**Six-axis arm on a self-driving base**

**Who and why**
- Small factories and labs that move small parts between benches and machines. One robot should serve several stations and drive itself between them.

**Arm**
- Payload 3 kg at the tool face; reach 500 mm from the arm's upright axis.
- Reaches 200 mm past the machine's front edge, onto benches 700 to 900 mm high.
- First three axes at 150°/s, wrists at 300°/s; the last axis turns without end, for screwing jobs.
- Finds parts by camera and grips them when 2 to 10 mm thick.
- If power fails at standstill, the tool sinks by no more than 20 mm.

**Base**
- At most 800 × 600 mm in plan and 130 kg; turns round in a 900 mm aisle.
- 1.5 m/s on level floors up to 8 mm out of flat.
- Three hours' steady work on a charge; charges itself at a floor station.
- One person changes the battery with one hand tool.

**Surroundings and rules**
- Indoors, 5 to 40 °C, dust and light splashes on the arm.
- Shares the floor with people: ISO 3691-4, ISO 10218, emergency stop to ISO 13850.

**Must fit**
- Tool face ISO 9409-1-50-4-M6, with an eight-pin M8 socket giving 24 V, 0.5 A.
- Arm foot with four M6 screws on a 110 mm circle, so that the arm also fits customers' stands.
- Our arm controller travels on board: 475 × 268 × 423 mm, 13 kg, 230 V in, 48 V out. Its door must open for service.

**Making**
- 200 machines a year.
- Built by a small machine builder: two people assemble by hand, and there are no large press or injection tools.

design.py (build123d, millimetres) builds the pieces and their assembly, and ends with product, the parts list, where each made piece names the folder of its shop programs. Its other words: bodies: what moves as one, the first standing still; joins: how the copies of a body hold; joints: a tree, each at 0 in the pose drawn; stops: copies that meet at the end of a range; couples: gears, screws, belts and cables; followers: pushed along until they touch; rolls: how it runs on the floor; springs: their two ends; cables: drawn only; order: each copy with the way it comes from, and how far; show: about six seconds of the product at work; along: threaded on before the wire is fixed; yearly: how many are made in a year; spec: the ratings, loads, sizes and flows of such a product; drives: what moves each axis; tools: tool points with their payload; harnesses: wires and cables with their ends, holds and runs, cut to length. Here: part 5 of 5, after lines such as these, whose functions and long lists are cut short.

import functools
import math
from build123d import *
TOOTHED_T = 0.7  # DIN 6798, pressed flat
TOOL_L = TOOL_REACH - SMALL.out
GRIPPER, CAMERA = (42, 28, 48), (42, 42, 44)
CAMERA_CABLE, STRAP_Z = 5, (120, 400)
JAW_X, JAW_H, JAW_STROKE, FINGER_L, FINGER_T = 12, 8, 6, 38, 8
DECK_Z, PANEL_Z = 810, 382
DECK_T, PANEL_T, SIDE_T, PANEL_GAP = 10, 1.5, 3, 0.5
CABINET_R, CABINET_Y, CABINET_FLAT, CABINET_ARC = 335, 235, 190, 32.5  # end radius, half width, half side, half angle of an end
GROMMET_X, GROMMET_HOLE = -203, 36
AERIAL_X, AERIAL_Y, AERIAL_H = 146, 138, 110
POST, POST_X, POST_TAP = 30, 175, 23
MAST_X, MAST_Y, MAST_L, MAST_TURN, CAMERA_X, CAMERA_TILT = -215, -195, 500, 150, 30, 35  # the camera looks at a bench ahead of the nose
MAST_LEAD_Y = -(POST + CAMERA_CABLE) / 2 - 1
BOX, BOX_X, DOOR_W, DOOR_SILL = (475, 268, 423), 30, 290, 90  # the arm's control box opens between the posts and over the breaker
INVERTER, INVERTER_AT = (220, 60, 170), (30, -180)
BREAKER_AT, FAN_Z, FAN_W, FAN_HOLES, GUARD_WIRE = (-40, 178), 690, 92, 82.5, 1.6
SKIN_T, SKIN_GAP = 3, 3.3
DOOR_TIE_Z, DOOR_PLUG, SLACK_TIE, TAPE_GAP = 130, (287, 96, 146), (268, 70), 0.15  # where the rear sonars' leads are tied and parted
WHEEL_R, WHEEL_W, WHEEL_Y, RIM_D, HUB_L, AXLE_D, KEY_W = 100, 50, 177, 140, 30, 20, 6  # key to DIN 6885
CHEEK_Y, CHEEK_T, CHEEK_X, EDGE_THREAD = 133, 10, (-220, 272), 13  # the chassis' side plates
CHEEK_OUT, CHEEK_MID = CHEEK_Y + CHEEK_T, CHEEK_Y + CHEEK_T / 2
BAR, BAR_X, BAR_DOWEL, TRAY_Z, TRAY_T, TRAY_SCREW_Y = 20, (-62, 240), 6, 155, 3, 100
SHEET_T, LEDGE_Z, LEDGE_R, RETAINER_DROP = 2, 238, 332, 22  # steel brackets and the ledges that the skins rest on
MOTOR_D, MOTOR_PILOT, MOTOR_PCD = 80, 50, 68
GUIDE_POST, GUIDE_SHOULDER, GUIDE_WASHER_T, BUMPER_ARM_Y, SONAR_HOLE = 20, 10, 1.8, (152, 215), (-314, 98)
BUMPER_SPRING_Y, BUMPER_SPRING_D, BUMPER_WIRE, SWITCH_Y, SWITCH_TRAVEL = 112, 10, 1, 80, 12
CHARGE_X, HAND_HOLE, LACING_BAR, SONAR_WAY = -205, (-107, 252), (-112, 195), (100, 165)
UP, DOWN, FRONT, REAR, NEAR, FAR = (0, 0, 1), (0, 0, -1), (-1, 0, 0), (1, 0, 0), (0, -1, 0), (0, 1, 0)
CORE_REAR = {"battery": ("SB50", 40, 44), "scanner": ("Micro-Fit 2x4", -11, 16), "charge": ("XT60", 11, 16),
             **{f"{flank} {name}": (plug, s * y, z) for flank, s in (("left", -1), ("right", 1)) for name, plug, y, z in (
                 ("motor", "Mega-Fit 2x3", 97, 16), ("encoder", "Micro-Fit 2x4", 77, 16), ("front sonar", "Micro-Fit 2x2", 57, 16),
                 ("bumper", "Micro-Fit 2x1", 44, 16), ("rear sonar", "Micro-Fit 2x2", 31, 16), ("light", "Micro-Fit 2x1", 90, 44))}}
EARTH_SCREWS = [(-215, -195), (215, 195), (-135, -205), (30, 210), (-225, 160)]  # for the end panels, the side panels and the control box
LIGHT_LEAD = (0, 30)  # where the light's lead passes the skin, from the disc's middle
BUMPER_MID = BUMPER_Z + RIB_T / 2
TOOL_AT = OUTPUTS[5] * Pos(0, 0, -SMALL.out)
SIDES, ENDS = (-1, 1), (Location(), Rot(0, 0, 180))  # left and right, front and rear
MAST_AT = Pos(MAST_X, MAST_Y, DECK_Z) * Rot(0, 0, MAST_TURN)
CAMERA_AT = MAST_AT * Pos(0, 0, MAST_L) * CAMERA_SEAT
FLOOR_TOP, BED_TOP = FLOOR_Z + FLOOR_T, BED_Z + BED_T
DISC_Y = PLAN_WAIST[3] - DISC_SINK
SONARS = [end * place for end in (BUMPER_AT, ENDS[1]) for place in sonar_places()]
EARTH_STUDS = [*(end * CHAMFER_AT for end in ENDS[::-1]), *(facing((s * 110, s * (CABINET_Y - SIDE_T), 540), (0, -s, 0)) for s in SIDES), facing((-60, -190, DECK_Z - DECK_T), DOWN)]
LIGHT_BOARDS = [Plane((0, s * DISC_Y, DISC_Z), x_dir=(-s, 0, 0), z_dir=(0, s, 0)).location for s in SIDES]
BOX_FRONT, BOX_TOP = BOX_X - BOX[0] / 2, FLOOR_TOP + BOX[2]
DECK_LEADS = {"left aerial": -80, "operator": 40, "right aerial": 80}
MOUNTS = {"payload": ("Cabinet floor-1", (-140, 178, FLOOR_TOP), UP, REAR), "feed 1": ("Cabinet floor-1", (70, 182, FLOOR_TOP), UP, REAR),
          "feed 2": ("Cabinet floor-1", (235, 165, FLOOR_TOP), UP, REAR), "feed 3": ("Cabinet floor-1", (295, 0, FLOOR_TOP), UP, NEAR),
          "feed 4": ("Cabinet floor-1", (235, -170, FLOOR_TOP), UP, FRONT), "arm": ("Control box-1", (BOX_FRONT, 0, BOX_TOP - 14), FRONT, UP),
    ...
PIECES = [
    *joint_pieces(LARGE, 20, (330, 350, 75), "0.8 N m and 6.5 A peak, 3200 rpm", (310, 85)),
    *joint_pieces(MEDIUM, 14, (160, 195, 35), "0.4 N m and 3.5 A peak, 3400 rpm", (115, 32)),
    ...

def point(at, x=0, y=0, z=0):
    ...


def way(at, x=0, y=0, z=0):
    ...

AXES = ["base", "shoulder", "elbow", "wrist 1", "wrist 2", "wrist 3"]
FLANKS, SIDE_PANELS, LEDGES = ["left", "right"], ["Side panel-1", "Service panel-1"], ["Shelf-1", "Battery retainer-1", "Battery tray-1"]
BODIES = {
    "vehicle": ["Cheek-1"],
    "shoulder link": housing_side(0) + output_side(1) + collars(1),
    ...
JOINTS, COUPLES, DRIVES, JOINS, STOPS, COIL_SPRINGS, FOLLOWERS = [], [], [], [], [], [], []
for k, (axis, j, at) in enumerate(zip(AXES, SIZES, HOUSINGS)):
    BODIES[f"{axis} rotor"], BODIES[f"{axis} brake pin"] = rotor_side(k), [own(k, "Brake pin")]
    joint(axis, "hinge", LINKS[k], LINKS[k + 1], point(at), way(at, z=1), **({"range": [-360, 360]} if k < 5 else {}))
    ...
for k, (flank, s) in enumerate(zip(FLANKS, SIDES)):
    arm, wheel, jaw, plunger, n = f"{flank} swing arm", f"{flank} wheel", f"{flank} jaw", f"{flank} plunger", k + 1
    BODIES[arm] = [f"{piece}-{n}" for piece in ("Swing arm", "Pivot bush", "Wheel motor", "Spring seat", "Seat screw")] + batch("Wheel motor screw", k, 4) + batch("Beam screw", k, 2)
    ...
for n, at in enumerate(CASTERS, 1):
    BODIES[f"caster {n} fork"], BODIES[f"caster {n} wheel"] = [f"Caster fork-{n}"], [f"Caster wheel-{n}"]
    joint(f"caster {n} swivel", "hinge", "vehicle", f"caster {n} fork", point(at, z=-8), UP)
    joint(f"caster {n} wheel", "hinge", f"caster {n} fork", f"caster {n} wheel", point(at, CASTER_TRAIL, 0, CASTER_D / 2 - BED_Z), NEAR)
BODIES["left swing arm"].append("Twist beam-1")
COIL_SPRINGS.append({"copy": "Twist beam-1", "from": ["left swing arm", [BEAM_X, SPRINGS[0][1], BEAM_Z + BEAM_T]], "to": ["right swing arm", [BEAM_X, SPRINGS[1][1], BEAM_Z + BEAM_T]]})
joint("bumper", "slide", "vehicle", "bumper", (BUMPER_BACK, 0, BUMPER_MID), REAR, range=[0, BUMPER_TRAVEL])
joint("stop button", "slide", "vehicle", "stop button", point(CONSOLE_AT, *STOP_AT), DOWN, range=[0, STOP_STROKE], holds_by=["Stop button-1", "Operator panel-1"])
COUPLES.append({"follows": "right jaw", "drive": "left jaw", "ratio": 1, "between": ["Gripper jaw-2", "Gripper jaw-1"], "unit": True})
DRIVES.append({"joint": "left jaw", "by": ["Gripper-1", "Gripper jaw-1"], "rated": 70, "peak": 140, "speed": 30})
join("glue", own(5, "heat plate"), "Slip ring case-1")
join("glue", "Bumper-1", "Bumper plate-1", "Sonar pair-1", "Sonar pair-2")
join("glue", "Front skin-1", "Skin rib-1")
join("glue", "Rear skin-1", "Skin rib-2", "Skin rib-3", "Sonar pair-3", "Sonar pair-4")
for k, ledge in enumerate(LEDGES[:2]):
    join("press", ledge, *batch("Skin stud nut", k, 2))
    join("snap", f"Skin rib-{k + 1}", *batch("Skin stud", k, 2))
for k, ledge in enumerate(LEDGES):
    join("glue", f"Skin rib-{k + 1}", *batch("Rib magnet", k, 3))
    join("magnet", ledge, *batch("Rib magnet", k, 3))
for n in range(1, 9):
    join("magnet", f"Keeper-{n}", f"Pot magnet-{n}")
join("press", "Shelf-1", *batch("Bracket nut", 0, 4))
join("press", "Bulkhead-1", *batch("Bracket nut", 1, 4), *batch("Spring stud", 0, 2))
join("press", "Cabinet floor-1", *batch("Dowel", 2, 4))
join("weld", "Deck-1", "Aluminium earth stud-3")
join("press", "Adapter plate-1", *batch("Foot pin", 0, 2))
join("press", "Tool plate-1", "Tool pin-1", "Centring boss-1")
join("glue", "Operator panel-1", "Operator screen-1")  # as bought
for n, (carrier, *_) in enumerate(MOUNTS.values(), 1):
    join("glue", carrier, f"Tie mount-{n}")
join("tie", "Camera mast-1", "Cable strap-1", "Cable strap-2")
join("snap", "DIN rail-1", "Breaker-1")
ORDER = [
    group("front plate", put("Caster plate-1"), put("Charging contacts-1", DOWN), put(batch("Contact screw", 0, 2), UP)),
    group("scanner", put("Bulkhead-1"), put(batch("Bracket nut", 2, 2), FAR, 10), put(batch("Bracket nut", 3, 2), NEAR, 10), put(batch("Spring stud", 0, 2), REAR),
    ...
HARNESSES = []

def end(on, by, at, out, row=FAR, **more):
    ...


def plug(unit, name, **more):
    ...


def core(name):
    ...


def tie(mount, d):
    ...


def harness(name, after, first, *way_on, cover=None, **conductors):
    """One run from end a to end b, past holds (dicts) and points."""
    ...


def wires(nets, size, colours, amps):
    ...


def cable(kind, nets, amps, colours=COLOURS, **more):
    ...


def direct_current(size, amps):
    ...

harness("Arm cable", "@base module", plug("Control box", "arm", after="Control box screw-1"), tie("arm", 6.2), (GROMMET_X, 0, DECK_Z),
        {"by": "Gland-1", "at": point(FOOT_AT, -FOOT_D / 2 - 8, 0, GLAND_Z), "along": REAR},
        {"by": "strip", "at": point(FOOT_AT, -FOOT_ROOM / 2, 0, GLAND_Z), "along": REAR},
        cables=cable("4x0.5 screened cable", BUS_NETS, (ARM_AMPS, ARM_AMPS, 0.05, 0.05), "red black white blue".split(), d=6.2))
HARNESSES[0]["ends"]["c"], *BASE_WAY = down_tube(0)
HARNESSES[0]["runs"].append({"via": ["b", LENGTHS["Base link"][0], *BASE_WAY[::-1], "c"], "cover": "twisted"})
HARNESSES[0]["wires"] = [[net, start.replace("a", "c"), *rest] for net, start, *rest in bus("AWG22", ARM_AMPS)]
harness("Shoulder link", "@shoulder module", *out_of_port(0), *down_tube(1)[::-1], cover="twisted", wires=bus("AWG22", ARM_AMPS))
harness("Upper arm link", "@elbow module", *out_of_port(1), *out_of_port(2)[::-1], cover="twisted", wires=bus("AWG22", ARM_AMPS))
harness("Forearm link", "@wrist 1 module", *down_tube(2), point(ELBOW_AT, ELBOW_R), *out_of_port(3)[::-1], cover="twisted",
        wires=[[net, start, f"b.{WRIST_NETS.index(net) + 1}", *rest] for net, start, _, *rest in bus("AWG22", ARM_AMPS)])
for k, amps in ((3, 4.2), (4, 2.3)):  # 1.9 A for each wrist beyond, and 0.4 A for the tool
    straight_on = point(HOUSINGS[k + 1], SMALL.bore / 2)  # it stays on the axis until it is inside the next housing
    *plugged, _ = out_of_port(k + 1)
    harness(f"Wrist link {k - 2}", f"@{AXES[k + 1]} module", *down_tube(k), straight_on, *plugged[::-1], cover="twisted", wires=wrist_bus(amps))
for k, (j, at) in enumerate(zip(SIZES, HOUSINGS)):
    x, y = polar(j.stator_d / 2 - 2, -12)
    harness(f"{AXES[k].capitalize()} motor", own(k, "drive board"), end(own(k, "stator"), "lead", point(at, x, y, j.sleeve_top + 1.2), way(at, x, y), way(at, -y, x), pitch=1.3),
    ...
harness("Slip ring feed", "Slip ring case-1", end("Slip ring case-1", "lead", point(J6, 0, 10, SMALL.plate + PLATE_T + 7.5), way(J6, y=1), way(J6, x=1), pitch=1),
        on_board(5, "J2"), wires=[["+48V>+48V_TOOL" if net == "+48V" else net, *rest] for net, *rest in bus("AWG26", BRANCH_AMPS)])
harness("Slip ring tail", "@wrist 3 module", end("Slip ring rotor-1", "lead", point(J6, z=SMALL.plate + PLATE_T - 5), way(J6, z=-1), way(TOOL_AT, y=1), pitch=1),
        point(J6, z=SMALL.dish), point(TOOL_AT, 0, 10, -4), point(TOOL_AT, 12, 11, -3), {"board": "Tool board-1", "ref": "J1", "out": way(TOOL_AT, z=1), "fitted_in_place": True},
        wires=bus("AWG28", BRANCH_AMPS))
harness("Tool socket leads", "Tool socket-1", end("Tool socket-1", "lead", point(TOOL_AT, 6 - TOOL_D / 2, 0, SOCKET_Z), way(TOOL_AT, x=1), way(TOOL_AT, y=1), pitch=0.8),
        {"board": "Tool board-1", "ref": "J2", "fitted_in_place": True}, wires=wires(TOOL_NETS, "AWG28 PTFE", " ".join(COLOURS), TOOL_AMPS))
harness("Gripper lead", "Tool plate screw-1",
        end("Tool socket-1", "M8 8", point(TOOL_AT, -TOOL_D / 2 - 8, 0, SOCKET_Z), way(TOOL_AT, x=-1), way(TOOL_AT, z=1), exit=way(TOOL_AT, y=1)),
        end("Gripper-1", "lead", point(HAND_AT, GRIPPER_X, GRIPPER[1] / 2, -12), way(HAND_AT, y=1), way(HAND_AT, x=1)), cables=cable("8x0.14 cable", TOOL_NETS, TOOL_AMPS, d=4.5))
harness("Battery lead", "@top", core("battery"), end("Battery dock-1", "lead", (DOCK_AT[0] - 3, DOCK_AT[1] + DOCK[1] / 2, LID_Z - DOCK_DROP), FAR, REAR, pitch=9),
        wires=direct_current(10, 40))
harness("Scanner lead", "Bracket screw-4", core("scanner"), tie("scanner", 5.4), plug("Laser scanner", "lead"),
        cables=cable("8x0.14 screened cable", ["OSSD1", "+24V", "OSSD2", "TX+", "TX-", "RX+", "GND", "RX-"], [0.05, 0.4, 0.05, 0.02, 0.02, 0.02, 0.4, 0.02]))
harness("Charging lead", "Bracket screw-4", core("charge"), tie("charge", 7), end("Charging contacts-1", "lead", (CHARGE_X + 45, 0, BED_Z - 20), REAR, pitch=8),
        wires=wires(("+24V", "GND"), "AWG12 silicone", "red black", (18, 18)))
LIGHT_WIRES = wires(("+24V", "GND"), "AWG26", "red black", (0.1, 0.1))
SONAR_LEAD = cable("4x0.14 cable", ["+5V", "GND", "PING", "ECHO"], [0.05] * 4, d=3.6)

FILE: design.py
for k, (flank, s) in enumerate(zip(FLANKS, SIDES)):
    n, side = k + 1, flank.capitalize()
    motor, encoder = (end(f"Wheel motor-{n}", "lead", (2 - MOTOR_D / 2, CORE_REAR[f"{flank} {name}"][1], WHEEL_R), FRONT) for name in ("motor", "encoder"))
    harness(f"{side} wheel motor", "Bracket screw-4", core(f"{flank} motor"), tie(f"{flank} motor", 9), motor,
            cover="braid", wires=wires(["U", "V", "W", "BRAKE+", "BRAKE-"], "AWG14 silicone", "yellow green blue red black", [10, 10, 10, 0.4, 0.4]))
    harness(f"{side} wheel encoder", "Bracket screw-4", core(f"{flank} encoder"), tie(f"{flank} encoder", 5.4), encoder,
            cables=cable("8x0.14 screened cable", ["+5V", "GND", "ENC_A", "ENC_B", "ENC_Z", "HALL_U", "HALL_V", "HALL_W"], [0.1] * 8))
    harness(f"{side} bumper switch", "Bracket screw-4", core(f"{flank} bumper"), end(f"Bumper switch-{n}", "lead", (CHEEK_X[0] + SHEET_T + 26, s * SWITCH_Y, BUMPER_MID), REAR),
            cables=cable("2x0.25 cable", ["+24V", "BUMP"], [0.02] * 2, d=3.6))
    front, rear = SONARS[k], SONARS[3 - k]
    harness(f"{side} front sonar", "Bracket screw-4", core(f"{flank} front sonar"), tie(f"{flank} front sonar", 3.6), (CHEEK_X[0], s * SONAR_WAY[0], SONAR_WAY[1]),
            (SONAR_HOLE[0], s * SONAR_HOLE[1], BUMPER_MID), end(f"Sonar pair-{n}", "lead", point(front, 0, 10, -11), UP), cables=SONAR_LEAD)
    # The battery door comes 200 mm off on a loop that lies on the caster plate, and a hand then parts the plugs behind it
    door = {"by": "JST SM 4", "at": [DOOR_PLUG[0], s * DOOR_PLUG[1], DOOR_PLUG[2]], "row": FAR}
    harness(f"{side} sonar tail", f"Sonar pair-{4 - k}", end(f"Sonar pair-{4 - k}", "lead", point(rear, 0, 10, -11), UP), tie(f"{flank} door", 3.6),
            {**door, "out": REAR, "mates": f"{side} rear sonar.b"}, cables=SONAR_LEAD)
    turn, loop = [(BAR_X[1], s * 14, 128), (290, s * 20, 118), (310, s * 45, 114)], [(190, s * 70, 110), (162, s * 94, 112), (190, s * 118, 116), (BAR_X[1], s * 106, 128)]
    harness(f"{side} rear sonar", "Bracket screw-4", core(f"{flank} rear sonar"), tie(f"{flank} rear sonar", 3.6), (BAR_X[0], s * 15, 128), tie(f"{flank} sonar 1", 3.6),
            tie(f"{flank} sonar 2", 3.6), *turn, tie(f"{flank} slack", 3.6), *loop, {**door, "out": FRONT, "mates": f"{side} sonar tail.b", "after": "@rear skin"}, cables=SONAR_LEAD)
    # The skin comes 130 mm off on the lead's slack, and a hand then parts the plugs behind it
    inline = {"by": "JST SM 2", "at": [105, s * (DISC_Y - SKIN_T - 7), 265], "row": UP}
    harness(f"{side} light tail", f"Tie mount-{list(MOUNTS).index(f'{flank} skin') + 1}", {"board": f"Light board-{n}", "ref": "J1"}, point(LIGHT_BOARDS[k], *LIGHT_LEAD),
            tie(f"{flank} skin", 2.4), {**inline, "out": FRONT, "mates": f"{side} light.b"}, cover="twisted", wires=LIGHT_WIRES)
    harness(f"{side} light", f"@{flank} flank", core(f"{flank} light"), (HAND_HOLE[0], s * CHEEK_MID, HAND_HOLE[1] + 23), tie(f"{flank} light 1", 2.4), tie(f"{flank} light 2", 2.4),
            (185, s * 165, 275), (185, s * 215, 270), {**inline, "out": REAR, "mates": f"{side} light tail.b"}, cover="twisted", wires=LIGHT_WIRES)

# The cabinet
BREAKER_POLES = [end("Breaker-1", "ferrule", (BREAKER_AT[0] + 42 * s, BREAKER_AT[1], FLOOR_TOP + 22), (s, 0, 0), pitch=18) for s in SIDES]
INVERTER_ENDS = [(INVERTER_AT[0] + s * INVERTER[0] / 2, INVERTER_AT[1], FLOOR_TOP + z) for s, z in ((1, 40), (-1, 105))]
WIRED = f"Tie mount-{list(MOUNTS).index('right aerial top') + 1}"
harness("Payload supply", WIRED, core("payload"), (-235, 135, FLOOR_TOP + 35), tie("payload", 8.2), BREAKER_POLES[0], wires=direct_current(4, 20))
harness("Inverter feed", WIRED, BREAKER_POLES[1], tie("feed 1", 8.2), (POST_X, 186, FLOOR_TOP + 14), *(tie(f"feed {n}", 8.2) for n in (2, 3, 4)),
        end("Inverter-1", "ferrule", INVERTER_ENDS[0], REAR, pitch=12), wires=direct_current(4, 20))
harness("Mains lead", WIRED, end("Inverter-1", "lead", INVERTER_ENDS[1], FRONT), tie("mains", 6.2), plug("Control box", "mains"),
        cables=cable("3x0.75 cable", ["L", "PE", "N"], (1.5, 0, 1.5), ["brown", "green-yellow", "blue"]))
EARTH_WIRE = wires(["PE"], "2.5 mm2", "green-yellow", [0])
FLOOR_LUGS = [end(f"Earth screw-{n}", "ring M5", (*at, FLOOR_TOP + TOOTHED_T), out, UP) for n, (at, out) in enumerate(zip(EARTH_SCREWS, (FAR, NEAR, REAR, REAR, FRONT)), 1)]
STUD_LUGS = [end(f"Earth nut-{n}", "ring M5", point(at, z=TOOTHED_T), DOWN if n < 5 else FRONT, way(at, z=1)) for n, at in enumerate(EARTH_STUDS, 1)]
harness("Earth strap", "Earth screw-5", end("Control box-1", "screw", (BOX_FRONT, 118, FLOOR_TOP + 70), FRONT), FLOOR_LUGS[4], wires=EARTH_WIRE)
harness("Deck strap", "@deck", end("Control box-1", "screw", (-120, -BOX[1] / 2, BOX_TOP - 30), NEAR, REAR), STUD_LUGS[4], wires=EARTH_WIRE)
for k, (panel, after) in enumerate((("Front", "Earth screw-1"), ("Rear", "Earth screw-2"), ("Side", "@side panel"), ("Service", "@service panel"))):
    harness(f"{panel} panel strap", after, FLOOR_LUGS[k], STUD_LUGS[k], wires=EARTH_WIRE)
harness("Network lead", WIRED, core("network"), plug("Control box", "network"), cables=[{"kind": "Cat6", "d": 5.5, "from": "a", "to": "b"}])
harness("Stop loop", WIRED, core("stop loop"), plug("Control box", "stop loop"), cables=cable("4x0.25 cable", ["EI0+", "EI0", "EI1+", "EI1"], [0.05] * 4))
harness("Operator lead", WIRED, core("operator"), tie("operator riser", 4.5), (BOX_FRONT - 4, DECK_LEADS["operator"], BOX_TOP + 4), tie("operator top", 4.5),
        plug("Operator panel", "lead"), cables=cable("8x0.14 cable", ["+24V", "GND", "CAN_H", "CAN_L", "STOP1+", "STOP1", "STOP2+", "STOP2"], [0.2] * 8, d=4.5))
for n, (flank, s) in enumerate(zip(FLANKS, SIDES), 1):
    lead = f"{flank} aerial"
    harness(lead.capitalize(), WIRED, core(lead), tie(f"{lead} riser", 2.8), (BOX_FRONT - 4, DECK_LEADS[lead], BOX_TOP + 4), tie(f"{lead} top", 2.8),
            end(f"Aerial-{n}", "SMA", (AERIAL_X, s * AERIAL_Y, DECK_Z - DECK_T - 2), DOWN, exit=FRONT), cables=[{"kind": "coax", "d": 2.8, "from": "a", "to": "b"}])
harness("Fan lead", WIRED, plug("Control box", "fan"), (BOX_FRONT, 160, FAN_Z - 40), end("Fan-1", "KK 2", (-FAN_W / 2, CABINET_Y - 20, FAN_Z - 30), FRONT),
        cover="twisted", wires=wires(("+24V", "GND"), "AWG24", "red black", (0.1, 0.1)))

# Rails: the battery gives 24 V, 40 A fused, through its dock and 10 mm2 to the base controller, which feeds the wheel drivers (2 x 10 A, 25 A for 2 s), wheel brakes,
#   scanner, lights and operator panel, takes the charge through a 20 A fuse, and gives
#   5 V to the sonars and wheel encoders, and 20 A through the breaker to the inverter. The inverter gives 230 V, 1.7 A to the control box, which gives 48 V, 5 A (7 A peak)
#   to the arm and 24 V to the fan. Each drive board makes 12 V and 3.3 V for itself. The last one feeds the slip ring and the tool board through a 0.75 A fuse;
#   the tool board makes 24 V, 0.6 A for the gripper.
# Drivers: each joint's motor (J3), brake solenoid (J4) and two encoders are on its own drive board (4.6 A, 6.5 A peak), which hangs on the 48 V and RS-485 bus (J1, J2).
#   Wheel motors, brakes, encoders, bumper switches and sonars have their own sockets on the base controller, and harnesses of their names.
# Stop: the button's two channels open the base controller's relays, which cut the wheel drives and, through the stop loop, the arm's 48 V.
#   The drives first brake with their motors (stop category 1). Under 43 V a supervisor on each drive board switches the solenoid off, whatever the processor does;
#   a motor that gravity turns gives 39 V at full speed, so it can't keep a pin pulled.
# Earth: straps join the control box, floor, deck and all four panels; toothed washers and the bare adapter plate join the arm to the deck.
# The camera's lead is 8 x 0.14 screened robot cable (24 V, 0.2 A, trigger and Ethernet) with M12 plugs. It runs from the control box through the deck's grommet,
#   then up the mast: 255 mm to its tie, 280 to the mast's lower strap, 430 to the camera.
#   The joints are listed with the arm's own ranges; a barred zone in the arm's controller keeps the arm off the mast.
CABLES = [{"d": CAMERA_CABLE, "finish": "black rubber", "through": [
    ["vehicle", plug("Control box", "camera")["at"], FRONT], ["vehicle", [BOX_FRONT - 60, -24, BOX_TOP - 90], UP], ["vehicle", tie("camera", CAMERA_CABLE)["at"], UP],
    ["vehicle", [GROMMET_X, -9, DECK_Z], [0, -0.2, 1]],
    *(["vehicle", point(MAST_AT, 0, MAST_LEAD_Y, z), UP] for z in STRAP_Z), ["vehicle", point(MAST_AT, 38, -66, MAST_L - 35)],
    ["vehicle", point(CAMERA_AT, CAMERA[0] / 2 + 14, 0, -18), way(CAMERA_AT, x=-1)]]}]


def arm_to(*angles, seconds=1.2):
    return {"move": dict(zip(AXES, angles)), "seconds": seconds}


product = {
    "name": "Mobile manipulator: 3 kg six-axis arm on a self-driving base",
    "yearly": 200,
    "pieces": {name: words for piece in PIECES for name, words in piece.items()},
    "bodies": BODIES, "joins": JOINS, "joints": JOINTS, "stops": STOPS, "couples": COUPLES, "followers": FOLLOWERS, "springs": COIL_SPRINGS, "drives": DRIVES,
    "rolls": {"along": FRONT, "wheels": [["left wheel", "Tyre-1"], ["right wheel", "Tyre-2"], *([f"caster {n} wheel", f"Caster wheel-{n}"] for n in range(1, 5))]},
    "tools": [{"on": "Tool flange-1", "at": point(TOOL_AT, z=-TOOL_L), "payload_kg": 3}],
    "harnesses": HARNESSES, "cables": CABLES,
    "order": ORDER,
    "show": [{"move": {"roll": 400}, "seconds": 1.5},
             arm_to(118, -41, -25, -52, -8, 60), arm_to(118, -53, -43, -81, -8, 60, seconds=0.6), {"move": {"left jaw": JAW_STROKE}, "seconds": 0.3},
             arm_to(118, -41, -25, -52, -8, 60, seconds=0.6), arm_to(-20, -25, -25, -40, -65, 0), arm_to(-104, -29, -97, -111, -8, -120),
             {"move": {"left jaw": 0}, "seconds": 0.3}, arm_to(-104, -15, -50, -55, -8, -120, seconds=0.6), arm_to(0, 0, 0, 0, 0, 0)],
    # Base 62 kg, arm 11 kg, control box 13 kg; cabinet, inverter and hand are an estimate of 26 kg
    "spec": {"grams": 112000, "size": [700, 516, None], "volts": 24, "mates": [["Tool flange-1", "PCD 50"], ["Foot-1", "PCD 110"]]},
}
